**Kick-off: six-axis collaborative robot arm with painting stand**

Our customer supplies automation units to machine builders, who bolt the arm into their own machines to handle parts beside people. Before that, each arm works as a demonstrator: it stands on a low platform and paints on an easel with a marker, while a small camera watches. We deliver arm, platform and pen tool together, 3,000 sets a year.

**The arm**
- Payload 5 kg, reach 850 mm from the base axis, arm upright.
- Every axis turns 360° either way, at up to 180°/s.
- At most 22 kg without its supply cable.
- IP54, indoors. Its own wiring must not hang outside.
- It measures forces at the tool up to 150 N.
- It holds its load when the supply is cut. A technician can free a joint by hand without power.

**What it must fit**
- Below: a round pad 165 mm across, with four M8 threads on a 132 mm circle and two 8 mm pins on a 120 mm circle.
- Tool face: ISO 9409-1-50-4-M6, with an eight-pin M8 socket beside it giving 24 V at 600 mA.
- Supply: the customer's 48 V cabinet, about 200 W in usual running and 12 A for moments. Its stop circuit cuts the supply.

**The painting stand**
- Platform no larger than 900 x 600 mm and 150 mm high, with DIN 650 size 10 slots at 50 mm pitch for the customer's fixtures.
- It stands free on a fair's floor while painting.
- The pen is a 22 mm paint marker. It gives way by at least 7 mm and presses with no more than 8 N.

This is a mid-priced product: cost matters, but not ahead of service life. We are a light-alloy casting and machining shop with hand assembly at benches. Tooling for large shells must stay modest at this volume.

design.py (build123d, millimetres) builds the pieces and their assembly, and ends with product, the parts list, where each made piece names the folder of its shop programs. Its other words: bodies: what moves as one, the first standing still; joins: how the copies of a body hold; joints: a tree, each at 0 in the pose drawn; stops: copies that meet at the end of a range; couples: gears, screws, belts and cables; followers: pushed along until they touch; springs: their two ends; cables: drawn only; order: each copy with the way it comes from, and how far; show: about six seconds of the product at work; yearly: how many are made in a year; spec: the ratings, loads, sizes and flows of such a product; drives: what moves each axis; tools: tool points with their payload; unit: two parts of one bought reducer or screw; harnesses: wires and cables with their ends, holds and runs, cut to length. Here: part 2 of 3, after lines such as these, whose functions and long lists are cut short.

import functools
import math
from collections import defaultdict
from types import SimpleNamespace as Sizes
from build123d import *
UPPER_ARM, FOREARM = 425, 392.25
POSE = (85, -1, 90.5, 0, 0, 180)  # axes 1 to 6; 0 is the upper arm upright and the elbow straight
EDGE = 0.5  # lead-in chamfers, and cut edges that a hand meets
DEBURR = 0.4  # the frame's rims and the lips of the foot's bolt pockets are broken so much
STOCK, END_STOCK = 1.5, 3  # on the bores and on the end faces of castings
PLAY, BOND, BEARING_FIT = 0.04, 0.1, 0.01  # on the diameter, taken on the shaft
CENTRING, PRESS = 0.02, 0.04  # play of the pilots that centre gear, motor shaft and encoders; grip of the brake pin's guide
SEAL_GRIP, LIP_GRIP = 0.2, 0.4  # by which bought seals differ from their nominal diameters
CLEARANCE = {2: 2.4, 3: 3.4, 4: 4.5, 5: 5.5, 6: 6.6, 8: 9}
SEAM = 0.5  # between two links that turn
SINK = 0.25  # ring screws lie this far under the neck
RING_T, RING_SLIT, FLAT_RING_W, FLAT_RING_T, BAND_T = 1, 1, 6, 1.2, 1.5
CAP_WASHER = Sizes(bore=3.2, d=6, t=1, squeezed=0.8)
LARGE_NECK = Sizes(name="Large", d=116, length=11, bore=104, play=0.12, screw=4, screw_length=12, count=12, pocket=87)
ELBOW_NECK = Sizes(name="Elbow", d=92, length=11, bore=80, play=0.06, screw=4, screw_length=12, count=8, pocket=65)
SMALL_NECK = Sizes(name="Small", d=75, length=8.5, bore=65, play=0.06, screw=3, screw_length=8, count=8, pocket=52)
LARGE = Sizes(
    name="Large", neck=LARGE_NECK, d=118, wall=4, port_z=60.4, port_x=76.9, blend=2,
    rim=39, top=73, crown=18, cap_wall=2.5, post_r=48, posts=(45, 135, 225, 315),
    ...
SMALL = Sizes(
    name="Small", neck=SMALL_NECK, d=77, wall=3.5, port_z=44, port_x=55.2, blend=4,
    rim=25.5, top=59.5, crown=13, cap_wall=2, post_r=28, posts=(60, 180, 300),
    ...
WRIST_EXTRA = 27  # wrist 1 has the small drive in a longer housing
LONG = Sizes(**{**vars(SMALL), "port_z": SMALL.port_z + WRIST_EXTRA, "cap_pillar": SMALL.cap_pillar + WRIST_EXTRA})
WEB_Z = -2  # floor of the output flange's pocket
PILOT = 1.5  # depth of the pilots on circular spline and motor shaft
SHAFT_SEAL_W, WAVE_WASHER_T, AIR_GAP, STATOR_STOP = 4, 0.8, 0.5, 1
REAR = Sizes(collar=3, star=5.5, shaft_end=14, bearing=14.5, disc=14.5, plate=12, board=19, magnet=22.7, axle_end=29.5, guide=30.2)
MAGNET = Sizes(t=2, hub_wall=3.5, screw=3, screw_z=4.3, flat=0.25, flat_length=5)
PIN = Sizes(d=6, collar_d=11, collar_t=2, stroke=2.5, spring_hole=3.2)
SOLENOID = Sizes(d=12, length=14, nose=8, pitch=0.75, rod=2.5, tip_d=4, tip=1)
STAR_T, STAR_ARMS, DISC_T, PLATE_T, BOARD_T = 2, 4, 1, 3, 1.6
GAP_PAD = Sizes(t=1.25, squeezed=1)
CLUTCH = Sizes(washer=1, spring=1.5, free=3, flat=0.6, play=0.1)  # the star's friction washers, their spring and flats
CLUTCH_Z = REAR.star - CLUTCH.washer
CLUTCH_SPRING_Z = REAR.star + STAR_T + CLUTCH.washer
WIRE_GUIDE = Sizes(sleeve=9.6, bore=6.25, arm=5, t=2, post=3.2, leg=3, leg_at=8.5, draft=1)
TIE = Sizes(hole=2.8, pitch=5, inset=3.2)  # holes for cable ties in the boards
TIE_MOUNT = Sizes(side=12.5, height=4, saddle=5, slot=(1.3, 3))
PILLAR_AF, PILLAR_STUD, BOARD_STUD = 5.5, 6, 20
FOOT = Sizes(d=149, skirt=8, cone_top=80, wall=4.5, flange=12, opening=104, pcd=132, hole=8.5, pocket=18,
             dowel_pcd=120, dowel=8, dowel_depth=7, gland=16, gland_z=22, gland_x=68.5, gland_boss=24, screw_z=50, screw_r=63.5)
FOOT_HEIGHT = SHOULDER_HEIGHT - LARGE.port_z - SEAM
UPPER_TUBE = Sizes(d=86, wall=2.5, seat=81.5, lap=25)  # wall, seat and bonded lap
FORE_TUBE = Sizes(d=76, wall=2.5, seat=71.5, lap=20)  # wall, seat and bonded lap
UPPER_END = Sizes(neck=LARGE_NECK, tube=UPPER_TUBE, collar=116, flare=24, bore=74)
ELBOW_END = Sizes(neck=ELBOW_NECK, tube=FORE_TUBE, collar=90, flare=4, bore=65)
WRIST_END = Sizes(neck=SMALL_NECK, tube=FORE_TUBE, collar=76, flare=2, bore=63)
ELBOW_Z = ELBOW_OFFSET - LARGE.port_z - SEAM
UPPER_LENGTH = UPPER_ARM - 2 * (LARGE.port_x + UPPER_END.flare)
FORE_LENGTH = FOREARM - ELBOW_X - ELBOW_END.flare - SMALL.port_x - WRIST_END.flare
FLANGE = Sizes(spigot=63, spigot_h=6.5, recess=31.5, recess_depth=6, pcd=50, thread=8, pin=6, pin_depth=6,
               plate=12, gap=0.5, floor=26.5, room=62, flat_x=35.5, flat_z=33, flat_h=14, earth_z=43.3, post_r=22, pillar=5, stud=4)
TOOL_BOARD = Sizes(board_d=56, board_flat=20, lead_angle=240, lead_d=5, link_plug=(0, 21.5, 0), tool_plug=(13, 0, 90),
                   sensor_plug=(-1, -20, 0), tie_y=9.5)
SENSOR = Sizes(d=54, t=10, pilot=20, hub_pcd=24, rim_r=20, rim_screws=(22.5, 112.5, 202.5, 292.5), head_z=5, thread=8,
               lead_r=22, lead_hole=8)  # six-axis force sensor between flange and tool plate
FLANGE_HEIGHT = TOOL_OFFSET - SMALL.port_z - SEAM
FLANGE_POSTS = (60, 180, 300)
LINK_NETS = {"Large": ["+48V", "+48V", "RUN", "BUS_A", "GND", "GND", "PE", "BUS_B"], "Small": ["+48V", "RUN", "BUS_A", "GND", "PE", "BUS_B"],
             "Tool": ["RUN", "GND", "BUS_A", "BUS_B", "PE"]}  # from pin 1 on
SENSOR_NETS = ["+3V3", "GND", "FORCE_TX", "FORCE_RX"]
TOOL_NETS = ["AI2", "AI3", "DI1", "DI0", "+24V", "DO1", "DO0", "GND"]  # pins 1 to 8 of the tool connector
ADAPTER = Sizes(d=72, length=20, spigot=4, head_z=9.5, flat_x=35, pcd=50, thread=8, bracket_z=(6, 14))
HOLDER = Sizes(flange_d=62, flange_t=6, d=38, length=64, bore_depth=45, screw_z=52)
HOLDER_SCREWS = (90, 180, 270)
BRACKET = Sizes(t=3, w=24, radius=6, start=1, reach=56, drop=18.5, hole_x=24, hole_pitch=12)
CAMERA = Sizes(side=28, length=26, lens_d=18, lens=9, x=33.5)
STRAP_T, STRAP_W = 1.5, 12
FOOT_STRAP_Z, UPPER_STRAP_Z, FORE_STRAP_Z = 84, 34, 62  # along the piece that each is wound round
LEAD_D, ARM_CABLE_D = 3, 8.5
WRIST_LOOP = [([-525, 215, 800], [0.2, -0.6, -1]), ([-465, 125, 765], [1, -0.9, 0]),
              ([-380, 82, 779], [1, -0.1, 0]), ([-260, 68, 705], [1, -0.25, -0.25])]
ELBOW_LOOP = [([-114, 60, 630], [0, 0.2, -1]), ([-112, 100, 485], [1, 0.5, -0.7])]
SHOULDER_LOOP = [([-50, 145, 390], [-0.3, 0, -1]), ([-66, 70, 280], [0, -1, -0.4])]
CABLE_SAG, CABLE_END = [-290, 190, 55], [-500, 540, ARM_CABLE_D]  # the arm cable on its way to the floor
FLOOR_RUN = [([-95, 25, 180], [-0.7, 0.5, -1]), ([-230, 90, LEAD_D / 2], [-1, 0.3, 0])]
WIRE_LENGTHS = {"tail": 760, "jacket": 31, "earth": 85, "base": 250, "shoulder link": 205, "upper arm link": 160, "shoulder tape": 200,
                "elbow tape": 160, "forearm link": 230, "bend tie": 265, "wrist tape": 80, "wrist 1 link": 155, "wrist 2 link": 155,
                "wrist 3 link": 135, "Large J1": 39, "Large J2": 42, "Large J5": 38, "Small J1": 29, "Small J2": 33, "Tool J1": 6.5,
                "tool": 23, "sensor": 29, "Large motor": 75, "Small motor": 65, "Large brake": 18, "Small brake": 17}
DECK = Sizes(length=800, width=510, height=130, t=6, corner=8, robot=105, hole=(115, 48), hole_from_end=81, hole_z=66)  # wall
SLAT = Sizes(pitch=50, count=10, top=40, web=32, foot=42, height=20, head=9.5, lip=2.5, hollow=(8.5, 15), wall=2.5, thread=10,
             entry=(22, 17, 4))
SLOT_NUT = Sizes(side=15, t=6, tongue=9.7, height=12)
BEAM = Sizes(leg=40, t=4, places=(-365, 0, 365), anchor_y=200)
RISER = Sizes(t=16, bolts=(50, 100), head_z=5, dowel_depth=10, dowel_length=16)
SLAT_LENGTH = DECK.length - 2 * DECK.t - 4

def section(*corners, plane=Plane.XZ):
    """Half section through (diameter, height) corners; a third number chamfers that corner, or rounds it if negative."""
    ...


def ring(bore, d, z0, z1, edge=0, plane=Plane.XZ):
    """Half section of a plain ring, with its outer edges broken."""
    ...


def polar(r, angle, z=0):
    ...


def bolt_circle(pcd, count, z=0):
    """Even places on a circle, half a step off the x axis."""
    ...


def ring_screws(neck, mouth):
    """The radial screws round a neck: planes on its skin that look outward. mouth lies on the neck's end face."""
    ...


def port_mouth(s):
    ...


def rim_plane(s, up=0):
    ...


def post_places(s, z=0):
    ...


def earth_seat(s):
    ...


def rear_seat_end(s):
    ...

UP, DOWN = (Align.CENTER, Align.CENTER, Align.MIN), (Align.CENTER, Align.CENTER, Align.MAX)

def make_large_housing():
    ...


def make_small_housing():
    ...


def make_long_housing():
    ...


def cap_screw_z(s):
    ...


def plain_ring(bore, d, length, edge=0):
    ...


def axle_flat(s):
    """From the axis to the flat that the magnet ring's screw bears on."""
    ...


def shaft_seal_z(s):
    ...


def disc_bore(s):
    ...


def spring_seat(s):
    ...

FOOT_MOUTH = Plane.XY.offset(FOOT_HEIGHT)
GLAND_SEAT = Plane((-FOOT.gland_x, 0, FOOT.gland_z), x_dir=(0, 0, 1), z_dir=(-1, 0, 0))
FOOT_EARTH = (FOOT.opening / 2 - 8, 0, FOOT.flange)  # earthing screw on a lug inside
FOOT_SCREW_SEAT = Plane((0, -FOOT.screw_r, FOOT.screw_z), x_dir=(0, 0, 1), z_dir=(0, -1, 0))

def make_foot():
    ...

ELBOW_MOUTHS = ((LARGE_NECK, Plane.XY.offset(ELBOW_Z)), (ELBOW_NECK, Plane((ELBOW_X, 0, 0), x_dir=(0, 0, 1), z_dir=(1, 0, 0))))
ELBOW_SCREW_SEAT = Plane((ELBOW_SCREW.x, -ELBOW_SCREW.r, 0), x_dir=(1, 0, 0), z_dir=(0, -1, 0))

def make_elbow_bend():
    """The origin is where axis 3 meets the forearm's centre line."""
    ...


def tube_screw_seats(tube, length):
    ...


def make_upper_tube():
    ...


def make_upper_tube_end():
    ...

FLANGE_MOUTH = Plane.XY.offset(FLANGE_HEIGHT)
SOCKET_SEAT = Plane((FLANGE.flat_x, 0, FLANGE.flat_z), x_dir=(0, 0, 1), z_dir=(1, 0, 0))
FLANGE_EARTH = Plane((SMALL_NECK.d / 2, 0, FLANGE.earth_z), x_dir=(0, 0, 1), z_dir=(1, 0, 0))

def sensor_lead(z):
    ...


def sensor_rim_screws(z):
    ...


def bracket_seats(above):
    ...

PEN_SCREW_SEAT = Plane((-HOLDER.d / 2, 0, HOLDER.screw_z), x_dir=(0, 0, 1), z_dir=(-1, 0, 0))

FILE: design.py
def make_camera_bracket():
    b, x = BRACKET, ADAPTER.flat_x
    with BuildPart() as part:
        extrude(section((2 * x, b.start), (2 * (x + b.t), b.start), (2 * (x + b.t), b.reach, -b.radius - b.t),
                        (2 * (x + b.t - b.drop), b.reach), (2 * (x + b.t - b.drop), b.reach - b.t), (2 * x, b.reach - b.t, -b.radius)),
                amount=b.w / 2, both=True)
        with Locations(*bracket_seats(0), *camera_screws(b.reach)):
            Cylinder(CLEARANCE[3] / 2, 3 * b.t, mode=Mode.SUBTRACT)
    return part.part


def camera_screws(z):
    return [(BRACKET.hole_x, side * BRACKET.hole_pitch / 2, z) for side in (-1, 1)]


# ================================================================ platform
def make_frame_half():
    """The front of the frame, with half of each end; the origin is the platform's middle on the floor."""
    with BuildPart() as part:
        with BuildSketch():
            RectangleRounded(DECK.length, DECK.width, DECK.corner + DECK.t)
            RectangleRounded(DECK.length - 2 * DECK.t, DECK.width - 2 * DECK.t, DECK.corner, mode=Mode.SUBTRACT)
        extrude(amount=DECK.height)
        chamfer(part.edges().filter_by(Axis.Z, reverse=True), DEBURR)
        split(bisect_by=Plane.XZ)
        with BuildSketch(Plane.XZ):
            with Locations((0, DECK.hole_z)), GridLocations(DECK.length - 2 * DECK.hole_from_end, 0, 2, 1):
                SlotOverall(*DECK.hole)
        extrude(amount=DECK.width, mode=Mode.SUBTRACT)
        chamfer([edge for face in part.faces().filter_by(Axis.Y) for hole in face.inner_wires() for edge in hole.edges()], EDGE)
    return part.part


def make_cross_beam():
    """An angle under the slats, welded between the frame's sides."""
    corner = (Align.MIN, Align.CENTER, Align.MIN)
    with BuildPart() as part:
        Box(BEAM.leg, DECK.width - 2 * DECK.t, BEAM.leg, align=corner)
        with Locations((BEAM.t, 0, BEAM.t)):
            Box(BEAM.leg, DECK.width, BEAM.leg, align=corner, mode=Mode.SUBTRACT)
        with Locations((BEAM.leg / 2, 0)), GridLocations(0, SLAT.pitch, 1, SLAT.count):
            Hole(CLEARANCE[6] / 2)
        with Locations((BEAM.leg / 2, 0)), GridLocations(0, 2 * BEAM.anchor_y, 1, 2):
            Hole(CLEARANCE[8] / 2)
    return part.part


def slat_section():
    """A hollow I; two side by side leave a T-slot between them, and their lips are its floor."""
    with BuildSketch() as profile:
        Rectangle(SLAT.web, SLAT.height, align=(Align.CENTER, Align.MAX))
        Rectangle(SLAT.top, SLAT.head, align=(Align.CENTER, Align.MAX))
        with Locations((0, -SLAT.height)):
            Rectangle(SLAT.foot, SLAT.lip, align=(Align.CENTER, Align.MIN))
        chamfer(profile.vertices(), EDGE)
        with Locations((0, -SLAT.height / 2)), GridLocations(SLAT.web - SLAT.hollow[0] - 2 * SLAT.wall, 0, 2, 1):
            Rectangle(*SLAT.hollow, mode=Mode.SUBTRACT)
    return profile.sketch


def make_slat():
    with BuildPart() as part:
        with BuildSketch(Plane.YZ):
            add(slat_section())
        extrude(amount=SLAT_LENGTH / 2, both=True)
        with Locations(*[(x, 0, -SLAT.height) for x in BEAM.places]):
            Cylinder(3, SLAT.thread, align=UP, mode=Mode.SUBTRACT)
        with BuildSketch():
            with GridLocations(BEAM.places[-1] - BEAM.places[0], SLAT.pitch, 2, 2):
                RectangleRounded(*SLAT.entry)
        extrude(amount=-SLAT.height, mode=Mode.SUBTRACT)
        top = part.faces().sort_by(Axis.Z)[-1]
        chamfer(top.edges().filter_by_position(Axis.Y, 2 * EDGE - SLAT.top / 2, SLAT.top / 2 - 2 * EDGE), EDGE)  # ends and entries
    return part.part


def riser_bolts(z):
    return [(i * RISER.bolts[0] / 2, j * RISER.bolts[1] / 2, z) for i in (-1, 1) for j in (-1, 1)]


def make_riser():
    """Takes the foot's bolt circle and locating pins to the platform's slots."""
    with BuildPart() as part:
        revolve(ring(0, FOOT.d, 0, RISER.t, 1), Axis.Z)
        with Locations(*bolt_circle(FOOT.pcd, 4)):
            Hole(4)
        with Locations(*riser_bolts(RISER.t)):
            CounterBoreHole(CLEARANCE[8] / 2, 7, RISER.t - RISER.head_z)
        with Locations(*bolt_circle(FOOT.dowel_pcd, 2, RISER.t)):
            Cylinder(FOOT.dowel / 2, RISER.dowel_depth, align=DOWN, mode=Mode.SUBTRACT)
    return part.part


# ================================================================ bought: gear, motor, bearings, seals, sensors
def raceway_z(s):
    return (s.outer_race_z + s.brim_z) / 2


def make_outer_race(s):
    """The crossed roller bearing's outer ring."""
    bore, z, d = s.spline_d + 0.2, raceway_z(s), s.gear_d - CENTRING
    with BuildPart() as part:
        revolve(section((bore, s.outer_race_z), (d, s.outer_race_z, 0.3), (d, s.brim_z), (bore, s.brim_z), (bore, z + s.roller),
                        (bore + 2 * s.roller - 0.1, z), (bore, z - s.roller)), Axis.Z)
        with Locations(*bolt_circle(s.gear_pcd, s.neck.count, s.brim_z)):
            Hole(CLEARANCE[s.neck.screw] / 2)
    return part.part


def make_inner_race(s):
    """The inner ring, with the band that its rollers sweep"""
    bore, z, d = s.pitch_d + 2, raceway_z(s), s.spline_d
    with BuildPart() as part:
        revolve(section((bore, s.race_z), (d, s.race_z), (d, z - s.roller), (d + 2 * s.roller, z), (d, z + s.roller),
                        (d, s.brim_z - 1), (bore, s.brim_z - 1)), Axis.Z)
        with Locations(*bolt_circle(s.output_pcd, s.neck.count, s.race_z)):
            Cylinder(s.neck.screw / 2, 2.5 * s.neck.screw, align=UP, mode=Mode.SUBTRACT)
    return part.part


def make_circular_spline(s):
    with BuildPart() as part:
        revolve(ring(s.pitch_d + 0.1, s.spline_d - PLAY, s.spline_z, s.race_z, 0.4), Axis.Z)
        with Locations(*bolt_circle(s.output_pcd, s.neck.count, s.race_z)):
            Hole(CLEARANCE[s.neck.screw] / 2)
    return part.part


def make_flexspline(s):
    """The hat: band, thin tube, diaphragm and brim; the band's teeth are left off"""
    bore, tube, d, web = s.pitch_d - 2, s.pitch_d - 1, s.gear_d - PLAY, s.plate_z - 1.5
    with BuildPart() as part:
        revolve(section((bore, s.spline_z + 1), (s.pitch_d, s.spline_z + 1), (s.pitch_d, s.race_z), (tube, s.race_z + 1), (tube, web),
                        (s.spline_d + 4, web), (s.spline_d + 4, s.brim_z), (d, s.brim_z), (d, s.plate_z, 0.3), (s.spline_d + 4, s.plate_z),
                        (s.spline_d + 4, web + 0.5), (bore, web + 0.5)), Axis.Z)
        with Locations(*bolt_circle(s.gear_pcd, s.neck.count, s.plate_z)):
            Hole(CLEARANCE[s.neck.screw] / 2)
    return part.part


def make_wave_generator(s):
    """Its hub takes the motor shaft's nose behind and the axle's seal in front."""
    d, pilot, low = s.pitch_d - 2.1, s.front_bearing[1] + CENTRING, s.spline_z + 1
    hub, heads = s.front_bearing[1] + 6, s.cam_pcd + CAP_HEAD[s.cam_screw][0] + 0.4
    with BuildPart() as part:
        revolve(section((s.axle_seal_od, low, 0.3), (d, low, EDGE), (d, s.race_z, EDGE), (hub, s.race_z), (hub, s.shaft_z + PILOT),
                        (pilot, s.shaft_z + PILOT), (pilot, s.shaft_z), (s.shaft_bore, s.shaft_z), (s.shaft_bore, s.cam_screw_z),
                        (heads, s.cam_screw_z), (heads, low + s.axle_seal_w), (s.axle_seal_od, low + s.axle_seal_w)), Axis.Z)
        with Locations(*bolt_circle(s.cam_pcd, 4, s.cam_screw_z)):
            Hole(CLEARANCE[s.cam_screw] / 2)
    return part.part


def make_stator(s):
    """Laminations with a coil on each tooth; z = 0 is the stack's front face."""
    inner, outer = s.stator_bore / 2 + 1.5, s.stator_d / 2 - STOCK - 0.8
    with BuildPart() as part:
        revolve(ring(s.stator_bore, s.stator_d - BOND, 0, s.stack, 0.4), Axis.Z)
        with BuildSketch(Plane.XY.offset(-s.winding)):
            with PolarLocations((inner + outer) / 2, s.slots, start_angle=s.lead_angle):
                RectangleRounded(outer - inner, 2 * math.pi * inner / s.slots - 1, 2)
        extrude(amount=s.stack + 2 * s.winding)
    return part.part


def make_rotor(s):
    return plain_ring(s.rotor_bore, s.stator_bore - 2 * AIR_GAP, s.stack + 2, 0.3)


def make_bearing_ring(bearing, outer):
    """The outer ring with its shields, or the inner one with the band that its balls sweep"""
    _, bore, d, width = bearing
    between, ball = bore + 0.32 * (d - bore), (d - bore) / 4
    with BuildPart() as part:
        if outer:
            revolve(ring(between + 0.1, d, 0, width, 0.3), Axis.Z)
        else:
            revolve(section((bore, 0, 0.3), (between, 0), (between, width), (bore, width, 0.3)), Axis.Z)
        with Locations((0, 0, width / 2)):
            Torus((bore + d) / 4, ball / 2 + 0.05 * outer, mode=Mode.SUBTRACT if outer else Mode.ADD)
    return part.part


def make_lip_seal(bore, d, width):
    with BuildPart() as part:
        revolve(section((bore + 1.5, 0), (d, 0), (d, width, 0.3), (d - 2, width), (d - 2, 1), (bore + 3, 1), (bore + 1.6, width),
                        (bore, width), (bore, width - 0.6)), Axis.Z)
    return part.part


def make_output_seal(s):
    return make_lip_seal(s.seal_d - LIP_GRIP, s.seal_od + SEAL_GRIP, s.seal_w)


def make_shaft_seal(s):
    return make_lip_seal(s.front_bearing[1] - LIP_GRIP, s.shaft_seal_od + SEAL_GRIP, SHAFT_SEAL_W)


def make_wave_washer(s):
    """Its four waves preload both shaft bearings and hold the wave generator's thrust; drawn as the ring that it fills when pressed"""
    return plain_ring(s.lip_d + 1, s.rear_bearing[2] - 0.3, WAVE_WASHER_T)


def make_axle_seal(s):
    return make_lip_seal(s.axle_d - LIP_GRIP, s.axle_seal_od + SEAL_GRIP, s.axle_seal_w)


def make_clutch_spring(s):
    """Two nested turns of three waves; drawn as the ring that they fill when pressed"""
    return plain_ring(s.tail_d + 3, s.star_d, CLUTCH.spring)


def make_code_disc(s):
    return plain_ring(disc_bore(s), s.disc_d, DISC_T)


def magnet_screw_seat(s):
    return Plane((axle_flat(s) + MAGNET.screw, 0, MAGNET.screw_z), x_dir=(0, 0, 1), z_dir=(1, 0, 0))


def make_magnet_ring(s):
    """It slides along the axle to set the sensor's gap; the set screw then locks and clocks it on the axle's flat."""
    bore = s.axle_bearing[1]
    hub, top = bore + 2 * MAGNET.hub_wall, REAR.axle_end - REAR.magnet
    with BuildPart() as part:
        revolve(section((bore, 0, 0.3), (s.magnet_d, 0), (s.magnet_d, MAGNET.t, 0.3), (hub, MAGNET.t),
                        (hub, top, 0.3), (bore, top)), Axis.Z)
        with Locations(magnet_screw_seat(s)):
            Cylinder(MAGNET.screw / 2, 2 * MAGNET.hub_wall, mode=Mode.SUBTRACT)
    return part.part


def make_force_sensor():
    """z = 0 bears on the tool plate. Its flexures and gauges are inside."""
    with BuildPart() as part:
        revolve(ring(0, SENSOR.d - PLAY, 0, SENSOR.t, EDGE), Axis.Z)
        Cylinder(SENSOR.pilot / 2, PILOT + 0.2, align=UP, mode=Mode.SUBTRACT)
        with Locations(*sensor_rim_screws(SENSOR.t)):
            CounterBoreHole(CLEARANCE[4] / 2, 4, SENSOR.t - SENSOR.head_z)
        with Locations(*bolt_circle(SENSOR.hub_pcd, 4, SENSOR.t)):
            Cylinder(2, SENSOR.thread - 1, align=DOWN, mode=Mode.SUBTRACT)
    return part.part


def make_solenoid():
    """z = 0 bears on the cooling plate."""
    bore = SOLENOID.rod + 0.1
    with BuildPart() as part:
        revolve(section((bore, -PLATE_T), (SOLENOID.nose, -PLATE_T, 0.3), (SOLENOID.nose, 0), (SOLENOID.d, 0),
                        (SOLENOID.d, SOLENOID.length, EDGE), (bore, SOLENOID.length)), Axis.Z)
    return part.part


def make_plunger():
    """Its flat tip only pushes on the brake pin, so the two need not be in line."""
    m, tip = SOLENOID, -PLATE_T - PIN.stroke
    with BuildPart() as part:
        revolve(section((0, tip - m.tip), (m.tip_d, tip - m.tip, 0.3), (m.tip_d, tip), (m.rod, tip), (m.rod, m.length),
                        (2 * m.rod, m.length), (2 * m.rod, m.length + 1.5, EDGE), (0, m.length + 1.5)), Axis.Z)
    return part.part


def make_gap_pad(s):
    """Thicker than its gap, and drawn into the board that squeezes it."""
    with BuildPart() as part:
        Box(s.heat_pad[2] - 1, s.heat_pad[3] - 1, GAP_PAD.t, align=UP)
    return part.part


# ================================================================ bought: fasteners, connectors, pen and camera
CAP_HEAD = {2: (3.8, 1.5), 3: (5.5, 2.5), 4: (7, 3), 6: (10, 5), 8: (13, 6)}  # ISO 4762: head, key


def hexagon(across_flats, z):
    with BuildSketch(Plane.XY.offset(z)) as sketch:
        RegularPolygon(across_flats / 2, 6, major_radius=False)
    return sketch.sketch


def make_cap_screw(d, length):
    head, key = CAP_HEAD[d]
    with BuildPart() as part:
        revolve(section((0, -length), (d, -length, 0.1 * d), (d, 0), (head, 0), (head, d, 0.1 * d), (0, d)), Axis.Z)
        extrude(hexagon(key, d), amount=-0.55 * d, mode=Mode.SUBTRACT)
    return part.part


def make_countersunk_screw(d, length):
    with BuildPart() as part:
        revolve(section((0, -length), (d, -length, 0.1 * d), (d, -0.62 * d), (2.24 * d, 0), (0, 0)), Axis.Z)
        extrude(hexagon(d / 2 + 0.5, 0), amount=-0.44 * d, mode=Mode.SUBTRACT)
    return part.part


def make_button_screw(length):
    """ISO 7380 M3."""
    with BuildPart() as part:
        revolve(section((0, -length), (3, -length, 0.3), (3, 0), (5.7, 0), (5.7, 1.65, -1.4), (0, 1.65)), Axis.Z)
        extrude(hexagon(2, 1.65), amount=-1.1, mode=Mode.SUBTRACT)
    return part.part


def make_set_screw(d, length):
    with BuildPart() as part:
        revolve(section((0, -length), (d, -length, 0.1 * d), (d, 0), (0, 0)), Axis.Z)
        extrude(hexagon(d / 2, 0), amount=-d / 2, mode=Mode.SUBTRACT)
    return part.part


def pillar_thread(length):
    return min(length - 1, 8)


def make_pillar(length, stud):
    """Hexagon spacer, M3 male and female."""
    with BuildPart() as part:
        extrude(hexagon(PILLAR_AF, 0), amount=length)
        Cylinder(1.5, stud, align=DOWN)
        with Locations((0, 0, length)):
            Cylinder(1.5, pillar_thread(length), align=DOWN, mode=Mode.SUBTRACT)
    return part.part


def spacer_threads(length):
    """Start and length: short spacers are tapped right through."""
    return [(0, length)] if length <= 20 else [(0, 10), (length - 10, 10)]


def make_cap_pillar(length):
    """Hexagon spacer, M3 female at both ends."""
    with BuildPart() as part:
        extrude(hexagon(PILLAR_AF, 0), amount=length)
        for z, tapped in spacer_threads(length):
            with Locations((0, 0, z)):
                Cylinder(1.5, tapped, align=UP, mode=Mode.SUBTRACT)
    return part.part


def make_slot_nut():
    """z = 0 bears under the slats' heads."""
    with BuildPart() as part:
        Box(SLOT_NUT.side, SLOT_NUT.side, SLOT_NUT.t, align=DOWN)
        Box(SLOT_NUT.side, SLOT_NUT.tongue, SLOT_NUT.height - SLOT_NUT.t, align=UP)
        Hole(4)
    return part.part


def make_tie_mount():
    """Its foam base follows the elbow tube end's bore, on whose axis the origin lies."""
    m, r = TIE_MOUNT, ELBOW_END.bore / 2
    with BuildPart() as part:
        with Locations((r, 0, 0)):
            Box(m.height, m.side, m.side)
            Box(2 * m.height, m.saddle, m.side / 2)
        with Locations((r - m.height + 1 + m.slot[0] / 2, 0, 0)):
            Box(m.slot[0], m.side, m.slot[1], mode=Mode.SUBTRACT)
        Cylinder(r, m.side, mode=Mode.INTERSECT)
    return part.part


def make_gland():
    with BuildPart() as part:
        revolve(section((0, -8), (FOOT.gland, -8), (FOOT.gland, 1), (15.2, 1), (15.2, 5.5), (21.2, 5.5), (21.2, 20), (15.2, 25), (0, 25)), Axis.Z)
        extrude(hexagon(19, 0), amount=3.5)
        Hole(ARM_CABLE_D / 2)
    return part.part


def make_tool_socket():
    """M8 panel connector with eight pins (IEC 61076-2-104)."""
    with BuildPart() as part:
        revolve(section((0, -6), (8, -6), (8, 0), (10, 0), (10, 1.5), (8, 1.5), (8, 9, 0.4), (6, 9), (6, 3), (0, 3)), Axis.Z)
        with Locations((0, 0, 3), *bolt_circle(3.8, 7, 3)):
            Cylinder(0.3, 4.5, align=UP)
    return part.part


def make_camera():
    """z = 0 is its back; the optical axis is z."""
    with BuildPart() as part:
        Box(CAMERA.side, CAMERA.side, CAMERA.length, align=UP)
        fillet(part.edges().filter_by(Axis.Z), 4)
        revolve(section((0, 0), (CAMERA.lens_d, 0), (CAMERA.lens_d, CAMERA.length + CAMERA.lens, 1),
                        (CAMERA.lens_d - 5, CAMERA.length + CAMERA.lens), (0, CAMERA.length + CAMERA.lens - 2)), Axis.Z)
        with Locations(*[(x - CAMERA.x, y) for x, y, _ in camera_screws(0)]):
            Cylinder(1.5, 6, align=UP, mode=Mode.SUBTRACT)
    return part.part


def strap_line(d, grow):
    """Round the link and over the camera's lead, which lies on its +x side."""
    hump = (d + LEAD_D) / 2
    angle = math.degrees(math.acos((d - LEAD_D) / 2 / hump))
    big, small = d / 2 + grow, LEAD_D / 2 + grow
    with BuildSketch() as sketch:
        with BuildLine():
            round_link = CenterArc((0, 0), big, angle, 360 - 2 * angle)
            over_lead = CenterArc((hump, 0), small, -angle, 2 * angle)
            Line(round_link @ 0, over_lead @ 1)
            Line(round_link @ 1, over_lead @ 0)
        make_face()
    return sketch.sketch


def make_strap(d):
    with BuildPart() as part:
        extrude(strap_line(d, STRAP_T), amount=STRAP_W, dir=(0, 0, 1))
        extrude(strap_line(d, 0), amount=STRAP_W, dir=(0, 0, 1), mode=Mode.SUBTRACT)
    return part.part


# ================================================================ where the links stand
def on_port(frame, s, turn):
    """The module whose output sits in this module's port."""
    return frame * port_mouth(s).offset(SEAM).location * Rot(0, 0, turn)


def on_output(frame, s, turn):
    """The module whose port sits on this module's output."""
    return frame * Rot(0, 0, turn) * Plane((0, s.port_z, -SEAM - s.port_x), x_dir=(0, 0, 1), z_dir=(0, -1, 0)).location


FLIP = Rot(180, 0, 0)
PLATFORM_AT = Pos(DECK.length / 2 - DECK.robot, 0, 0)
RISER_AT = Pos(0, 0, DECK.height)
FOOT_AT = RISER_AT * Pos(0, 0, RISER.t)
BASE_AT = FOOT_AT * Pos(0, 0, FOOT_HEIGHT + SEAM) * Rot(0, 0, POSE[0])
SHOULDER_AT = on_port(BASE_AT, LARGE, -POSE[1])
ELBOW_AT = SHOULDER_AT * Pos(UPPER_ARM, 0, 0) * Rot(0, 0, 180)
BEND_AT = ELBOW_AT * Pos(0, 0, -SEAM - ELBOW_Z) * Rot(0, 0, 180 - POSE[2])
WRIST_1_AT = BEND_AT * Pos(FOREARM, 0, LONG.port_z) * Rot(0, 180, 0)
WRIST_2_AT = on_output(WRIST_1_AT, SMALL, POSE[3])
WRIST_3_AT = on_output(WRIST_2_AT, SMALL, POSE[4])
FLANGE_AT = WRIST_3_AT * Pos(0, 0, -SEAM - FLANGE_HEIGHT) * Rot(0, 0, POSE[5])
TOOL_AT = FLANGE_AT * FLIP
HOLDER_AT = TOOL_AT * Pos(0, 0, ADAPTER.length)
SHOULDER_PORT, ELBOW_PORT = (at * port_mouth(LARGE).location for at in (SHOULDER_AT, ELBOW_AT))
BEND_PORT, WRIST_PORT = BEND_AT * ELBOW_MOUTHS[1][1].location, WRIST_1_AT * port_mouth(LONG).location
UPPER_TUBE_AT, FORE_TUBE_AT = SHOULDER_PORT * Pos(0, 0, UPPER_END.flare), WRIST_PORT * Pos(0, 0, WRIST_END.flare) * Rot(0, 0, 90)
TIE_MOUNT_AT = BEND_PORT * Pos(0, 0, TIE_MOUNT.side / 2 + 2 - ELBOW_NECK.length)

# at: the housing's frame; mouth: the neck that the output flange stands in; the bodies that carry housing and output.
JOINTS = [
    Sizes(name="base", s=LARGE, at=BASE_AT, mouth=FOOT_AT * FOOT_MOUTH.location, housing="shoulder link", output="platform"),
    Sizes(name="shoulder", s=LARGE, at=SHOULDER_AT, mouth=BASE_AT * port_mouth(LARGE).location, housing="upper arm", output="shoulder link"),
    Sizes(name="elbow", s=LARGE, at=ELBOW_AT, mouth=BEND_AT * ELBOW_MOUTHS[0][1].location, housing="upper arm", output="forearm"),
    Sizes(name="wrist 1", s=LONG, at=WRIST_1_AT, mouth=WRIST_2_AT * port_mouth(SMALL).location, housing="forearm", output="first wrist link"),
    Sizes(name="wrist 2", s=SMALL, at=WRIST_2_AT, mouth=WRIST_3_AT * port_mouth(SMALL).location, housing="first wrist link", output="second wrist link"),
    Sizes(name="wrist 3", s=SMALL, at=WRIST_3_AT, mouth=FLANGE_AT * FLANGE_MOUTH.location, housing="second wrist link", output="tool"),
]
LINKS = ["platform", "shoulder link", "upper arm", "forearm", "first wrist link", "second wrist link", "tool"]

# ================================================================ copies, joins and order
PLACES, BODIES, JOINS = defaultdict(list), defaultdict(list, {link: [] for link in LINKS}), []


def point(at, *xyz):
    return [round(v, 3) for v in (at * Pos(*xyz)).position]


def way(at, *xyz):
    return [round(v, 6) for v in (at * Pos(*xyz)).position - at.position]


def place(piece, body, at):
    """Enters one more copy of a piece, and gives its name."""
    PLACES[piece].append(at)
    BODIES[body].append(f"{piece}-{len(PLACES[piece])}")
    return BODIES[body][-1]


def put(copies, at, side, travel):
    """A step of the order: the copies come along the z of at, from that side."""
    return {"put": [copies] if isinstance(copies, str) else copies, "from": way(at, 0, 0, side), "travel": travel}


def screw_neck(neck, mouth, body):
    seats = [seat.offset(-SINK).location for seat in ring_screws(neck, Plane(mouth))]
    return [put(place(f"Ring screw M{neck.screw}", body, at), at, 1, 15) for at in seats]


def build_module(j):
    """Places everything in one joint module, and gives the steps that build it on the bench.

    Every thread but those of the cap gets medium threadlocker. Gear and output screws are 12.9: M4 at 4.5 N m, M3 at 2 N m.
    The motor shaft goes in on a mandrel through its bore, and the gear screws are tightened while it turns, so that the cam centres the gear.
    The axle's bond cures in the closed module, where the tail bearing holds the axle on the axis.
    The clutch is built dry. Its hub is screwed down until the star slips at 2.0 to 2.4 N m (large: 400 N, friction 0.2, two faces
    at r 14) or 0.35 to 0.45 N m (small: 100 N at r 9.6); that is twice the load or more, and under the gear's momentary limit.
    Medium retaining compound holds the tail bearing on the axle. The magnet ring is locked while it lies on a 0.3 foil over its sensor.
    """
    s, at, size, count = j.s, j.at, j.s.name, j.s.neck.count
    out, deck, rotor_body, pin_body = j.mouth * Pos(0, 0, SEAM), s.deck_z, f"{j.name} rotor", f"{j.name} brake pin"
    pin_at = at * Pos(polar(s.pin_r, s.pin_angle, deck))
    solenoid_at = pin_at * Pos(0, 0, REAR.plate + PLATE_T)

    def fixed(piece, z=0):
        return place(f"{size} {piece}", j.housing, at * Pos(0, 0, z))

    def fast(piece, z=0):
        return place(f"{size} {piece}", rotor_body, at * Pos(0, 0, z))

    def slow(piece):
        return place(f"{size} {piece}", j.output, out)

    def several(piece, body, frame, places):
        return [place(piece, body, frame * Pos(p)) for p in places]

    j.case = place("Long housing", j.housing, at) if s is LONG else fixed("housing")
    j.stator, j.rotor, shaft = fixed("stator", s.stator_z), fast("rotor", s.stator_z - 1), fast("motor shaft")
    front = [fast("front bearing inner", s.front_z), fixed("front bearing outer", s.front_z)]
    rear = [fast("rear bearing inner", s.rear_z), fixed("rear bearing outer", s.rear_z)]
    hub, disc = fast("encoder hub", deck), fast("code disc", deck + REAR.disc)
    steady = [place(f"{size} axle bearing inner", j.output, at * Pos(0, 0, deck + REAR.bearing)), fast("axle bearing outer", deck + REAR.bearing)]
    j.star = place(f"{size} brake star", f"{j.name} star", at * Pos(0, 0, deck + REAR.star) * Rot(0, 0, s.pin_angle + 180 / STAR_ARMS))
    plate, output_seal = fixed("bearing plate"), fixed("output seal")  # the lips of all three seals face the gear's grease
    shaft_seal = place(f"{size} shaft seal", j.housing, at * Pos(0, 0, shaft_seal_z(s) + SHAFT_SEAL_W) * FLIP)
    axle_seal = place(f"{size} axle seal", rotor_body, at * Pos(0, 0, s.spline_z + 1 + s.axle_seal_w) * FLIP)
    j.cam, j.flexspline, j.spline = fast("wave generator"), fixed("flexspline"), slow("circular spline")
    j.flange, j.axle = slow("output flange"), place(f"{size} axle", j.output, at * Rot(0, 0, s.key_angle))
    magnet_at = at * Pos(0, 0, deck + REAR.magnet) * Rot(0, 0, s.key_angle)
    key_at, stud_top = magnet_at * magnet_screw_seat(s).location, deck + (REAR.plate + REAR.board + BOARD_T + BOARD_STUD) / 2
    guide, j.pin = place(f"{size} pin guide", j.housing, pin_at), place(f"{size} brake pin", pin_body, pin_at)
    j.spring = place("Brake spring", j.housing, pin_at * Pos(0, 0, spring_seat(s)))
    j.solenoid, j.plunger = place("Solenoid", j.housing, solenoid_at), place("Solenoid plunger", f"{j.name} plunger", solenoid_at)
    j.board, cooler = fixed("drive board", deck + REAR.board), fixed("cooling plate", deck + REAR.plate)
    pad = place(f"{size} gap pad", j.housing, at * Pos(*s.heat_pad[:2], deck + REAR.board - GAP_PAD.squeezed))
    j.washers = [fast("friction washer", deck + z) for z in (CLUTCH_Z, REAR.star + STAR_T)]
    j.guide = place(f"{size} wire guide", j.housing, at * Rot(0, 0, s.guide_angle) * Pos(s.post_r, 0, deck + REAR.guide))
    j.pillars = several(f"{'Long' if s is LONG else size} cap pillar", j.housing, at, post_places(s, deck + REAR.board + BOARD_T))
    JOINS.extend([[j.stator, j.case, "glue"], [j.rotor, shaft, "glue"], [disc, hub, "glue"], [j.axle, j.flange, "glue"],
                  [front[0], shaft, "press"], [rear[0], shaft, "press"], [guide, j.case, "press"], [axle_seal, j.cam, "press"],
                  [shaft_seal, plate, "press"], [output_seal, j.case, "press"], [pad, cooler, "glue"], [steady[0], j.axle, "glue"],
                  [j.guide, j.pillars[s.posts.index(s.guide_angle)], "press"]])
    deep, behind = deck + 35, s.port_z + s.top - deck + 10
    return {"group": f"{j.name} module", "steps": [
        {"put": [j.case]},
        put(guide, at, 1, behind),
        put(j.stator, at, -1, deep),
        put(fixed("wave washer", rear_seat_end(s) - WAVE_WASHER_T), at, -1, deep),
        {"group": f"{j.name} shaft", "steps": [
            {"put": [shaft]}, put(j.rotor, at, 1, 60), put(rear, at, 1, 35), put(front, at, -1, 35)]},
        put(f"@{j.name} shaft", at, -1, deep),
        {"group": f"{j.name} plate", "steps": [{"put": [plate]}, put(shaft_seal, at, 1, 20)]},
        put(f"@{j.name} plate", at, -1, 55),
        put([fixed("outer race"), slow("inner race"), j.flexspline, j.spline, j.cam], at, -1, 50),
        put(several(f"{size} gear screw", j.housing, at * FLIP, bolt_circle(s.gear_pcd, count, -s.outer_race_z)), at, -1, 55),
        put(several(f"{size} cam screw", rotor_body, at * FLIP, bolt_circle(s.cam_pcd, 4, -s.cam_screw_z)), at, -1, 25),
        put(axle_seal, at, -1, 15),
        put(output_seal, at, -1, 10),
        {"group": f"{j.name} output", "steps": [{"put": [j.flange]}, put(j.axle, at, 1, 15)]},
        put(f"@{j.name} output", at, -1, deep),
        put(several(f"{size} output screw", j.output, out * FLIP, bolt_circle(s.output_pcd, count, -WEB_Z)), at, -1, 40),
        put(j.spring, at, 1, behind),
        put(j.pin, at, 1, behind),
        put(j.washers[0], at, 1, behind),
        put(j.star, at, 1, behind),
        put(j.washers[1], at, 1, behind),
        put(fast("clutch spring", deck + CLUTCH_SPRING_Z), at, 1, behind),
        put(hub, at, 1, behind),
        put(disc, at, 1, behind),
        put(steady, at, 1, behind),
        put(several("Plate pillar", j.housing, at, post_places(s, deck)), at, 1, behind),
        put(several("Board stud", j.housing, at, post_places(s, stud_top)), at, 1, behind),
        {"group": f"{j.name} cooler", "steps": [
            {"put": [cooler]}, put([j.solenoid, j.plunger], at, 1, 20), put(pad, at, 1, 20)]},
        put(f"@{j.name} cooler", at, 1, behind),
        put(j.board, at, 1, behind),
        put(j.pillars, at, 1, behind),
        put(place(f"{size} magnet ring", j.output, magnet_at), at, 1, behind),
        put(place("Magnet screw", j.output, key_at), key_at, 1, s.d / 2),
        put(j.guide, at, 1, behind)]}


def close_module(j):
    """Seam rings, gasket and cap. Only the slide ring opens: rubber rings wait on the next link and are stretched into place"""
    s, size = j.s, j.s.name
    cap_at = j.at * Pos(0, 0, WRIST_EXTRA if s is LONG else 0)
    gasket, seats = place(f"{size} gasket", j.housing, j.at * rim_plane(s).location), [j.at * Pos(p) for p in post_places(s, cap_screw_z(s))]
    JOINS.append([gasket, j.case, "glue"])  # self-adhesive
    return [{"put": [place(f"{size} slide ring", j.output, j.mouth * Pos(0, 0, -s.neck.length))], "in_place": "opened"},
            {"put": [place(f"{size} flat ring", j.output, j.mouth * Pos(0, 0, SEAM - FLAT_RING_W))], "in_place": "opened"},
            put(gasket, j.at, 1, 70),
            put(place(f"{size} cap", j.housing, cap_at), j.at, 1, 70),
            put([place("Cap washer", j.housing, seat) for seat in seats], j.at, 1, 20),
            put([place("Cap screw", j.housing, seat * Pos(0, 0, CAP_WASHER.squeezed)) for seat in seats], j.at, 1, 20)]


def build_tube(name, body, at, ends, seats, *more):
    """A tube with its two bonded ends; the screws go in while the glue is wet."""
    tube, steps = place(name, body, at), []
    for (piece, mouth), seat in zip(ends, seats):
        end, screw = place(piece, body, mouth), at * seat.offset(-SINK).location
        JOINS.append([end, tube, "glue"])
        steps += [put(end, mouth, -1, 35), put(place("Tube screw", body, screw), screw, 1, 10)]
    return {"group": name.lower(), "steps": [{"put": [tube]}, *steps, *more]}

def build_platform():
    under = DECK.height - SLAT.height
    rows = [(k - (SLAT.count - 1) / 2) * SLAT.pitch for k in range(SLAT.count)]
    halves = [place("Frame half", "platform", PLATFORM_AT * Rot(0, 0, turn)) for turn in (0, 180)]
    beams = [place("Cross beam", "platform", PLATFORM_AT * Pos(x - BEAM.leg / 2, 0, under) * FLIP) for x in BEAM.places]
    JOINS.extend([[*halves, "weld"], *([beam, half, "weld"] for beam in beams for half in halves)])  # MIG
    nuts = [place("Slot nut", "platform", RISER_AT * Pos(p)) for p in riser_bolts(-SLAT.head)]
    entry, riser = point(PLATFORM_AT, BEAM.places[0], 0, 0)[0], place("Riser", "platform", RISER_AT)
    pins = [place("Foot pin", "platform", FOOT_AT * Pos(p)) for p in bolt_circle(FOOT.dowel_pcd, 2, -RISER.dowel_depth)]
    JOINS.extend([pin, riser, "glue"] for pin in pins)  # h8 pins, set in retaining compound
    return [{"put": halves[:1]}, {"put": halves[1:], "from": [0, 1, 0], "travel": 20}, put(beams, PLATFORM_AT, 1, 70),
            put([place("Slat", "platform", PLATFORM_AT * Pos(0, y, DECK.height)) for y in rows], PLATFORM_AT, 1, 30),
            put([place("Slat screw", "platform", PLATFORM_AT * Pos(x, y, under - BEAM.t) * FLIP) for x in BEAM.places for y in rows],
                PLATFORM_AT, -1, 20),
            *({"put": [nut], "path": [[entry - p[0], 0, 0], [0, 0, SLAT.height]]} for nut, p in reversed(list(zip(nuts, riser_bolts(0))))),
            {"group": "riser", "steps": [{"put": [riser]}, put(pins, RISER_AT, 1, 20)]}, put("@riser", RISER_AT, 1, 20),
            put([place("Riser bolt", "platform", RISER_AT * Pos(p)) for p in riser_bolts(RISER.head_z)], RISER_AT, 1, 40)]


def build_foot():
    gland = FOOT_AT * GLAND_SEAT.location
    return [put(place("Foot", "platform", FOOT_AT), FOOT_AT, 1, 20),
            put([place("Foot washer", "platform", FOOT_AT * Pos(p)) for p in bolt_circle(FOOT.pcd, 4, FOOT.flange)], FOOT_AT, 1, 100),
            put([place("Foot bolt", "platform", FOOT_AT * Pos(p)) for p in bolt_circle(FOOT.pcd, 4, FOOT.flange + 1.6)], FOOT_AT, 1, 120),
            put(place("Cable gland", "platform", gland), gland, 1, 15),
            put(place("Foot earth screw", "platform", FOOT_AT * Pos(FOOT_EARTH)), FOOT_AT, 1, 110)]


def build_flange():
    posts, socket = [polar(FLANGE.post_r, a) for a in FLANGE_POSTS], FLANGE_AT * SOCKET_SEAT.location
    floor = FLANGE_AT * Pos(0, 0, FLANGE.floor)
    board, sensor = floor * Pos(0, 0, FLANGE.pillar), FLANGE_AT * Pos(0, 0, FLANGE.plate)
    plate, gasket = place("Tool plate", "tool", FLANGE_AT), place("Tool gasket", "tool", sensor)
    JOINS.append([gasket, plate, "glue"])  # self-adhesive
    return {"group": "flange", "steps": [
        {"put": [place("Tool flange", "tool", FLANGE_AT)]},
        {"group": "sensor", "steps": [
            {"put": [plate]}, put(gasket, floor, 1, 10), put(place("Force sensor", "tool", sensor), floor, 1, 10),
            put([place("Plate screw", "tool", sensor * Pos(p)) for p in sensor_rim_screws(SENSOR.head_z)], floor, 1, 20)]},
        put("@sensor", floor, -1, 20),
        put([place("Sensor screw", "tool", floor * Pos(p)) for p in bolt_circle(SENSOR.hub_pcd, 4, -SINK)], floor, 1, 50),
        put([place("Tool board pillar", "tool", floor * Pos(p)) for p in posts], floor, 1, 50),
        put(place("Tool board", "tool", board), floor, 1, 50),
        put([place("Button screw", "tool", board * Pos(p) * Pos(0, 0, BOARD_T)) for p in posts], floor, 1, 50),
        put(place("Tool socket", "tool", socket), socket, 1, 15)]}


def build_tool():
    seats = [TOOL_AT * seat.location for seat in bracket_seats(BRACKET.t)]
    pen_screw = HOLDER_AT * PEN_SCREW_SEAT.location
    pin = place("Tool pin", "tool", TOOL_AT * Pos(FLANGE.pcd / 2, 0, -FLANGE.pin_depth))
    JOINS.append([pin, "Tool plate-1", "press"])  # m6 in H7 is only a light drive; the adapter's blind hole keeps it in
    return [put(pin, TOOL_AT, 1, 15), put(place("Tool adapter", "tool", TOOL_AT), TOOL_AT, 1, 15),
            put([place("Adapter screw", "tool", TOOL_AT * Pos(p)) for p in bolt_circle(FLANGE.pcd, 4, ADAPTER.head_z)], TOOL_AT, 1, 35),
            put(place("Pen holder", "tool", HOLDER_AT), TOOL_AT, 1, 10),
            put([place("Holder screw", "tool", HOLDER_AT * Pos(polar(ADAPTER.pcd / 2, a, HOLDER.flange_t))) for a in HOLDER_SCREWS], TOOL_AT, 1, 20),
            put(place("Pen spring", "tool", HOLDER_AT), TOOL_AT, 1, 70), put(place("Pen sleeve", "pen", HOLDER_AT), TOOL_AT, 1, 55),
            put(place("Pen", "pen", HOLDER_AT * Pos(0, 0, HOLDER.length - HOLDER.bore_depth)), TOOL_AT, 1, 55),
            put(place("Pen screw", "pen", pen_screw), pen_screw, 1, 10),
            {"group": "camera", "steps": [
                {"put": [place("Camera bracket", "tool", TOOL_AT)]},
                put(place("Camera", "tool", TOOL_AT * Pos(CAMERA.x, 0, BRACKET.reach)), TOOL_AT, 1, 10),
                put([place("Bracket screw", "tool", TOOL_AT * Pos(p) * FLIP) for p in camera_screws(BRACKET.reach - BRACKET.t)], TOOL_AT, -1, 10)]},
            put("@camera", seats[0], 1, 30),
            put([place("Bracket screw", "tool", seat) for seat in seats], seats[0], 1, 10)]


def build_arm():
    base, shoulder, elbow, wrist_1, wrist_2, wrist_3 = JOINTS

    def joined(j):
        return screw_neck(j.s.neck, j.mouth, j.output)

    steps = [build_module(base), put("@base module", BASE_AT, 1, 20), *joined(base),
             build_module(shoulder), put("@shoulder module", SHOULDER_AT, 1, 20), *joined(shoulder),
             build_tube("Upper tube", "upper arm", UPPER_TUBE_AT, [("Upper tube end", SHOULDER_PORT), ("Upper tube end", ELBOW_PORT)],
                        tube_screw_seats(UPPER_TUBE, UPPER_LENGTH)),
             put("@upper tube", SHOULDER_PORT, 1, 20), *screw_neck(LARGE_NECK, SHOULDER_PORT, "upper arm"),
             build_module(elbow), put("@elbow module", ELBOW_PORT, -1, 20), *screw_neck(LARGE_NECK, ELBOW_PORT, "upper arm"),
             put(place("Elbow bend", "forearm", BEND_AT), ELBOW_AT, -1, 20), *joined(elbow),
             build_tube("Forearm tube", "forearm", FORE_TUBE_AT,
                        [("Wrist tube end", WRIST_PORT * Rot(0, 0, 90)), ("Elbow tube end", BEND_PORT * Rot(0, 0, 90))],
                        tube_screw_seats(FORE_TUBE, FORE_LENGTH), put(place("Tie mount", "forearm", TIE_MOUNT_AT), TIE_MOUNT_AT, -1, 20)),
             put("@forearm tube", BEND_PORT, 1, 20), *screw_neck(ELBOW_NECK, BEND_PORT, "forearm"),
             build_module(wrist_1), put("@wrist 1 module", WRIST_PORT, -1, 20), *screw_neck(SMALL_NECK, WRIST_PORT, "forearm"),
             build_module(wrist_2), put("@wrist 2 module", WRIST_1_AT, -1, 20), *joined(wrist_1),
             build_module(wrist_3), put("@wrist 3 module", WRIST_2_AT, -1, 20), *joined(wrist_2),
             build_flange(), put("@flange", WRIST_3_AT, -1, 20), *joined(wrist_3)]
    JOINS.append(["Tie mount-1", "Elbow tube end-1", "glue"])  # self-adhesive
    for body, at in [*((j.housing, j.at * Pos(earth_seat(j.s))) for j in JOINTS[3:]), ("tool", FLANGE_AT * FLANGE_EARTH.location),
                     ("forearm", BEND_AT * ELBOW_SCREW_SEAT.location), ("platform", FOOT_AT * FOOT_SCREW_SEAT.location)]:
        steps.append(put(place("Button screw", body, at), at, 1, 10))
    for neck, mouth, body in ((LARGE_NECK, SHOULDER_PORT, "upper arm"), (LARGE_NECK, ELBOW_PORT, "upper arm"),
                              (ELBOW_NECK, BEND_PORT, "forearm"), (SMALL_NECK, WRIST_PORT, "forearm")):
        steps.append({"put": [place(f"{neck.name} band", body, mouth * Pos(0, 0, -neck.length))], "in_place": "opened"})
    return steps + [step for j in JOINTS for step in close_module(j)]


STRAPS = {"Upper strap": ("upper arm", UPPER_TUBE_AT * Pos(0, 0, UPPER_STRAP_Z) * Rot(0, 0, 90)),
          "Forearm strap": ("forearm", FORE_TUBE_AT * Pos(0, 0, FORE_LENGTH - FORE_STRAP_Z - STRAP_W) * Rot(0, 0, 45)),
          "Base strap": ("platform", FOOT_AT * Pos(0, 0, FOOT_STRAP_Z) * Rot(0, 0, 180))}
JOINS += [[f"{name}-1", under, "tie"] for name, under in zip(STRAPS, ("Upper tube-1", "Forearm tube-1", "Foot-1"))]  # hook and loop
ORDER = [*build_platform(), *build_foot(), *build_arm(), *build_tool(),
         *({"put": [place(name, body, at)], "in_place": "wound"} for name, (body, at) in STRAPS.items())]

# ================================================================ wiring
# Two 48 V rails come from the cabinet, and its stop circuit opens both.
#   +48V feeds only the bridges: 4.2 A on a usual program; the controller plans moves within 570 W, which the 10 A time-lag fuse passes.
#   The cabinet's brake resistor stays on the arm's side of the contacts. The elbow's board fuses the wrists' share at 5 A (J5).
#   RUN, fused at 1.25 A, feeds the solenoids, each board's converters and the tool's 24 V at 0.6 A. No motor can feed it,
#   so a stop takes the gates' supply away and lets the springs set all six brakes.
# Each motor: three leads to J3 of its own board (large 10.7 A, 15.5 A peak; small 2.3 A, 3.6 A peak).
# Each brake solenoid: two leads to J4 (0.09 A; 0.17 A to start, one joint after the other). Both encoders are read on the board itself.
# The rails, earth and the RS-485 pair pass from board to board: J1 faces the hollow axle, J2 the port. Each board earths its housing.
# A link is tied on both sides of its joint, with slack between, so that no twist reaches a plug.
def over_board(j, plug, share, height):
    """A point on the line from the axis to a plug, so high above the bulkhead."""
    return point(j.at, share * plug[0], share * plug[1], j.s.deck_z + height)


def through_axle(j, ref="J1"):
    """One side of a link: its plug, the tie on the wire guide, the way between them, and the way on down the axle."""
    s, tie = j.s, REAR.guide + WIRE_GUIDE.t + WIRE_GUIDE.post / 2
    plug = s.axle_plug if ref == "J1" else s.wrist_plug
    return Sizes(end={"board": j.board, "ref": ref, "keyed": "natural housing", "fitted_in_place": s is not LARGE},  # plugs pass the large axles only
                 hold={"tie": j.guide, "at": point(j.at, 0, 0, s.deck_z + tie), "along": way(j.at, 0, 0, 1)},
                 near=[WIRE_LENGTHS[f"{s.name} {ref}"], over_board(j, plug, 0.5, s.wire_loop)],
                 beyond=[point(j.at, 0, 0, z) for z in (s.deck_z, s.deck_z / 2, 0, WEB_Z - 4)])


def through_port(j, tied=True):
    """The other side: over the board's edge into the port. It is tied to that edge if the port holds a joint."""
    s = j.s
    x, y = s.board_flat + s.bundle / 2, s.port_plug[1]
    end, arch = {"board": j.board, "ref": "J2", "keyed": "black housing"}, point(j.at, (x + s.port_plug[0]) / 2 + 2, y / 2 - 7, s.deck_z + s.wire_loop - 2)
    if not tied:
        return Sizes(end=end, hold=None, beyond=[point(j.at, x - 3, y, s.deck_z + s.wire_loop), point(j.at, x + 4, y / 3, s.deck_z + REAR.board + 8),
                                                 point(j.at, s.sleeve_d / 2 + 7, 0, s.port_z + 7)])
    return Sizes(end=end, hold={"tie": j.board, "at": point(j.at, x, TIE.pitch / 2, s.deck_z + REAR.board + BOARD_T / 2), "along": way(j.at, 0, 1, -0.6)},
                 near=[WIRE_LENGTHS[f"{s.name} J2"], arch], beyond=[point(j.at, s.sleeve_d / 2 + 4, s.neck.pocket / 4, s.port_z + s.neck.pocket / 4)])


def on_tool_board():
    z = FLANGE.floor + FLANGE.pillar + BOARD_T + 2
    return Sizes(end={"board": "Tool board-1", "ref": "J1", "after": "Tool socket-1"},
                 hold={"tie": "Tool board-1", "at": point(FLANGE_AT, 0, TOOL_BOARD.tie_y, z), "along": way(FLANGE_AT, 0, 1, 0), "after": "Tool socket-1"},
                 near=[WIRE_LENGTHS["Tool J1"]], beyond=[point(FLANGE_AT, 0, -6, z + 7)])


def tape(end, mouth, e, after):
    """Holds a link in a tube end's bore."""
    return {"by": "tape", "on": end, "after": after, "at": point(mouth, e.bore / 2 - 2.3, 0, e.flare + e.tube.lap / 2), "along": way(mouth, 0, 0, -1)}


def link(name, after, a, b, size, amps, between=None):
    """From one board to the next, by way of its sides' ties and of the holds between them."""
    holds = dict(between or {})
    via = [WIRE_LENGTHS[name], *a.beyond, *(stop for hold in holds for stop in (hold, WIRE_LENGTHS[hold])), *b.beyond[::-1]]
    if a.hold:
        holds["tie a"], via = a.hold, [*a.near, "tie a", *via]
    if b.hold:
        holds["tie b"], via = b.hold, [*via, "tie b", *b.near]
    first = "Small" if size == "Tool" else size
    wires = [[net, f"a.{pin_of(first, net, k)}", f"b.{pin_of(size, net, k)}", *wire] for net, k, *wire in link_wires(size, amps)]
    if a.end["ref"] == "J5":
        wires[0][0] = "FUSED>+48V"
    return {"name": name, "after": after, "ends": {"a": a.end, "b": b.end}, "holds": holds, "wires": wires,
            "runs": [{"via": ["a", *via, "b"], "cover": "twisted"}]}


def pin_of(size, net, k):
    return LINK_NETS[size].index(net) + k + 1


def link_wires(size, amps):
    """Net, which of its pins, wire and current. All are fine-stranded, for the twist; the large links double +48V and GND."""
    nets = LINK_NETS[size]
    power, light = {"Large": (20, 24), "Small": (22, 26), "Tool": (26, 26)}[size]
    run, share = min(amps, 0.9), amps / nets.count("GND")
    wires = {"+48V": (power, "red", share), "GND": (power, "black", share), "PE": (power, "green-yellow", 0),
             "RUN": (light, "orange", run), "BUS_A": (light, "white", 0.05), "BUS_B": (light, "blue", 0.05)}
    return [(net, nets[:pin].count(net), "AWG{} PTFE flex {}".format(*wires[net]), wires[net][2]) for pin, net in enumerate(nets)]


def motor_leads(j):
    s, large = j.s, j.s is LARGE

    def at(r, z):
        return point(j.at, *polar(r, s.lead_angle, z))

    notch = s.board_d / 2 - 3
    if large:
        loop = point(j.at, 8, s.motor_plug[1] - 6, s.deck_z + REAR.board + 12)
    else:
        loop = [(a + b) / 2 for a, b in zip(at(notch, s.deck_z + s.wire_loop - 2), over_board(j, s.motor_plug, 1, s.wire_loop - 2))]
    return {"name": f"{j.name} motor", "after": j.board,
            "ends": {"motor": {"on": j.stator, "by": "lead", "at": at(s.lead_r, s.stator_z + s.stack + s.winding), "out": way(j.at, 0, 0, 1),
                               "row": way(j.at, *polar(1, s.lead_angle + 90)), "pitch": 2.1 if large else 1.2},
                     "drive": {"board": j.board, "ref": "J3", "fitted_in_place": True}},
            "runs": [["motor", WIRE_LENGTHS[f"{s.name} motor"], at(s.lead_r, s.deck_z), at(notch, s.deck_z + REAR.plate - 1),
                      at(notch, s.deck_z + REAR.board + 10), loop, "drive"]],
            "wires": [[net, f"motor.{pin}", f"drive.{pin}", f"AWG{16 if large else 22} PTFE {colour}", 10.7 if large else 2.3]
                      for pin, (net, colour) in enumerate(zip("UVW", ("brown", "yellow", "blue")), 1)]}


def brake_leads(j):
    s = j.s
    coil = Vector(polar(s.pin_r, s.pin_angle))
    toward = (Vector(*s.brake_plug[:2]) - coil).normalized()
    outlet = coil + toward * SOLENOID.d / 2 + Vector(0, 0, s.deck_z + REAR.plate + PLATE_T + SOLENOID.length) - toward * 2
    return {"name": f"{j.name} brake", "after": j.board,
            "ends": {"coil": {"on": j.solenoid, "by": "lead", "at": point(j.at, *outlet), "out": way(j.at, 0, 0, 1),
                              "row": way(j.at, -toward.Y, toward.X, 0), "pitch": 1},
                     "drive": {"board": j.board, "ref": "J4"}},
            "runs": [["coil", WIRE_LENGTHS[f"{s.name} brake"], "drive"]],
            "wires": [["RUN", "coil.1", "drive.1", "AWG28 PTFE orange", 0.09], ["BRAKE", "coil.2", "drive.2", "AWG28 PTFE blue", 0.09]]}


def arm_cable():
    """Comes in through the foot's gland, and goes on to the cabinet. Its earth goes to the foot first."""
    base, gland = through_axle(JOINTS[0]), FOOT_AT * GLAND_SEAT.location
    wires, earth = list(enumerate(link_wires("Large", 4.2), 1)), pin_of("Large", "PE", 0)
    return {"name": "arm cable", "after": "Foot earth screw-1",
            "ends": {"cabinet": {"by": "open", "at": CABLE_END, "out": [0.4, -0.9, 0]},
                     "strip": {"by": "strip", "at": point(gland, 0, 0, -22), "along": way(gland, 0, 0, -1)},
                     "earth": {"on": "Foot earth screw-1", "by": "ring M4", "at": point(FOOT_AT, *FOOT_EARTH), "out": [-1, 0, 0], "row": [0, 0, 1]},
                     "drive": {**base.end, "fitted_in_place": True, "after": "@base module"}},
            "holds": {"gland": {"by": "Cable gland-1", "at": point(gland, 0, 0, 9), "along": way(gland, 0, 0, -1)},
                      "tie": {**base.hold, "after": "@base module"}},
            "runs": [["cabinet", WIRE_LENGTHS["tail"], CABLE_SAG, "gland", WIRE_LENGTHS["jacket"], "strip"], ["strip", WIRE_LENGTHS["earth"], "earth"],
                     {"via": ["strip", WIRE_LENGTHS["base"], point(FOOT_AT, -10, 0, 35), *base.beyond[::-1], "tie", *base.near, "drive"], "cover": "twisted"}],
            "cables": [{"kind": "8x0.5 screened robot cable", "d": ARM_CABLE_D, "from": "cabinet", "to": "strip",
                        "cores": [[net, str(pin), str(pin), " ".join(wire.split()[::-3]), amps] for pin, (net, _, wire, amps) in wires]}],
            "wires": [*([net, "earth.1" if pin == earth else f"strip.{pin}", f"drive.{pin}", *wire] for pin, (net, _, *wire) in wires),
                      ["PE", f"strip.{earth}", "earth.1", "AWG20 PTFE green-yellow"]]}


def tool_leads():
    socket, colours = FLANGE_AT * SOCKET_SEAT.location, ("white", "brown", "green", "yellow", "grey", "pink", "blue", "red")
    return {"name": "tool connector", "after": "Tool socket-1",
            "ends": {"socket": {"on": "Tool socket-1", "by": "lead", "at": point(socket, 0, 0, -6), "out": way(socket, 0, 0, -1),
                                "row": way(socket, 0, 1, 0), "pitch": 0.8},
                     "board": {"board": "Tool board-1", "ref": "J2", "fitted_in_place": True}},
            "runs": [["socket", WIRE_LENGTHS["tool"], "board"]],
            "wires": [[net, f"socket.{pin}", f"board.{pin}", f"AWG28 PTFE {colour}", 0.6 if net in ("+24V", "GND") else 0.1]
                      for pin, (net, colour) in enumerate(zip(TOOL_NETS, colours), 1)]}


def sensor_leads():
    seat, board = FLANGE.plate + SENSOR.t, FLANGE.floor + FLANGE.pillar
    return {"name": "force sensor", "after": "Tool board-1",
            "ends": {"sensor": {"on": "Force sensor-1", "by": "lead", "at": point(FLANGE_AT, *sensor_lead(seat)), "out": way(FLANGE_AT, 0, 0, 1),
                                "row": way(FLANGE_AT, 1, 0, 0), "pitch": 0.8},
                     "board": {"board": "Tool board-1", "ref": "J3"}},
            "runs": [["sensor", WIRE_LENGTHS["sensor"], point(FLANGE_AT, *polar(TOOL_BOARD.board_d / 2 - 4.5, TOOL_BOARD.lead_angle, board)), "board"]],
            "wires": [[net, f"sensor.{pin}", f"board.{pin}", f"AWG28 PTFE {colour}", 0.06]
                      for pin, (net, colour) in enumerate(zip(SENSOR_NETS, ("red", "black", "white", "blue")), 1)]}


def harnesses():
    base, shoulder, elbow, wrist_1, wrist_2, wrist_3 = JOINTS
    upper = {"shoulder tape": tape("Upper tube end-1", SHOULDER_PORT, UPPER_END, "@upper tube"),
             "elbow tape": tape("Upper tube end-2", ELBOW_PORT, UPPER_END, "@upper tube")}
    fore = {"bend tie": {"tie": "Tie mount-1", "after": "@forearm tube", "along": way(TIE_MOUNT_AT, 0, 0, 1),
                         "at": point(TIE_MOUNT_AT, (ELBOW_END.bore - SMALL.bundle) / 2 - TIE_MOUNT.height, 0, 0)},
            "wrist tape": tape("Wrist tube end-1", WRIST_PORT, WRIST_END, "@forearm tube")}
    return [arm_cable(),
            link("shoulder link", "@shoulder module", through_port(base), through_axle(shoulder), "Large", 3.6),
            link("upper arm link", "@elbow module", through_port(shoulder, False), through_port(elbow, False), "Large", 2.6, upper),
            link("forearm link", "@wrist 1 module", through_axle(elbow, "J5"), through_port(wrist_1, False), "Small", 1.8, fore),
            link("wrist 1 link", "@wrist 2 module", through_axle(wrist_1), through_port(wrist_2), "Small", 1.3),
            link("wrist 2 link", "@wrist 3 module", through_axle(wrist_2), through_port(wrist_3), "Small", 0.9),
            link("wrist 3 link", "@flange", through_axle(wrist_3), on_tool_board(), "Tool", 0.4),
            tool_leads(), sensor_leads(), *map(motor_leads, JOINTS), *map(brake_leads, JOINTS)]


def camera_lead():
    """Hangs outside under the three straps, and goes on to a computer.

    Its loops allow the painting moves only, and it comes off for the joints' whole ranges; so it is no harness
    """
    def under(name, d, heights):
        body, at = STRAPS[name]
        return [[body, point(at, (d + LEAD_D) / 2, 0, z), way(at, 0, 0, math.copysign(1, heights[1] - heights[0]))] for z in heights]

    return {"d": LEAD_D, "finish": "black rubber", "through": [
        ["tool", point(TOOL_AT, CAMERA.x, CAMERA.side / 2, BRACKET.reach + CAMERA.length / 2), way(TOOL_AT, 0, 1, 0)],
        *(["forearm", *loop] for loop in WRIST_LOOP), *under("Forearm strap", FORE_TUBE.d, (0, STRAP_W)),
        *(["upper arm", *loop] for loop in ELBOW_LOOP), *under("Upper strap", UPPER_TUBE.d, (STRAP_W, 0)),
        *(["shoulder link", *loop] for loop in SHOULDER_LOOP), *under("Base strap", LARGE_NECK.d, (STRAP_W, 0)),
        *(["platform", *loop] for loop in FLOOR_RUN)]}


def copies(name, piece):
    return [at * piece for at in PLACES[name]]


if __name__ == "__main__":
    assembly = Compound(children=[
        *copies("Frame half", make_frame_half()),  # Frame half
        *copies("Cross beam", make_cross_beam()),  # Cross beam
        *copies("Slat", make_slat()),  # Slat
        *copies("Riser", make_riser()),  # Riser
        *copies("Foot", make_foot()),  # Foot
        *copies("Large housing", make_large_housing()),  # Large housing
        *copies("Small housing", make_small_housing()),  # Small housing
        *copies("Long housing", make_long_housing()),  # Long housing
        *copies("Upper tube", make_upper_tube()),  # Upper tube
        *copies("Upper tube end", make_upper_tube_end()),  # Upper tube end
        *copies("Elbow bend", make_elbow_bend()),  # Elbow bend
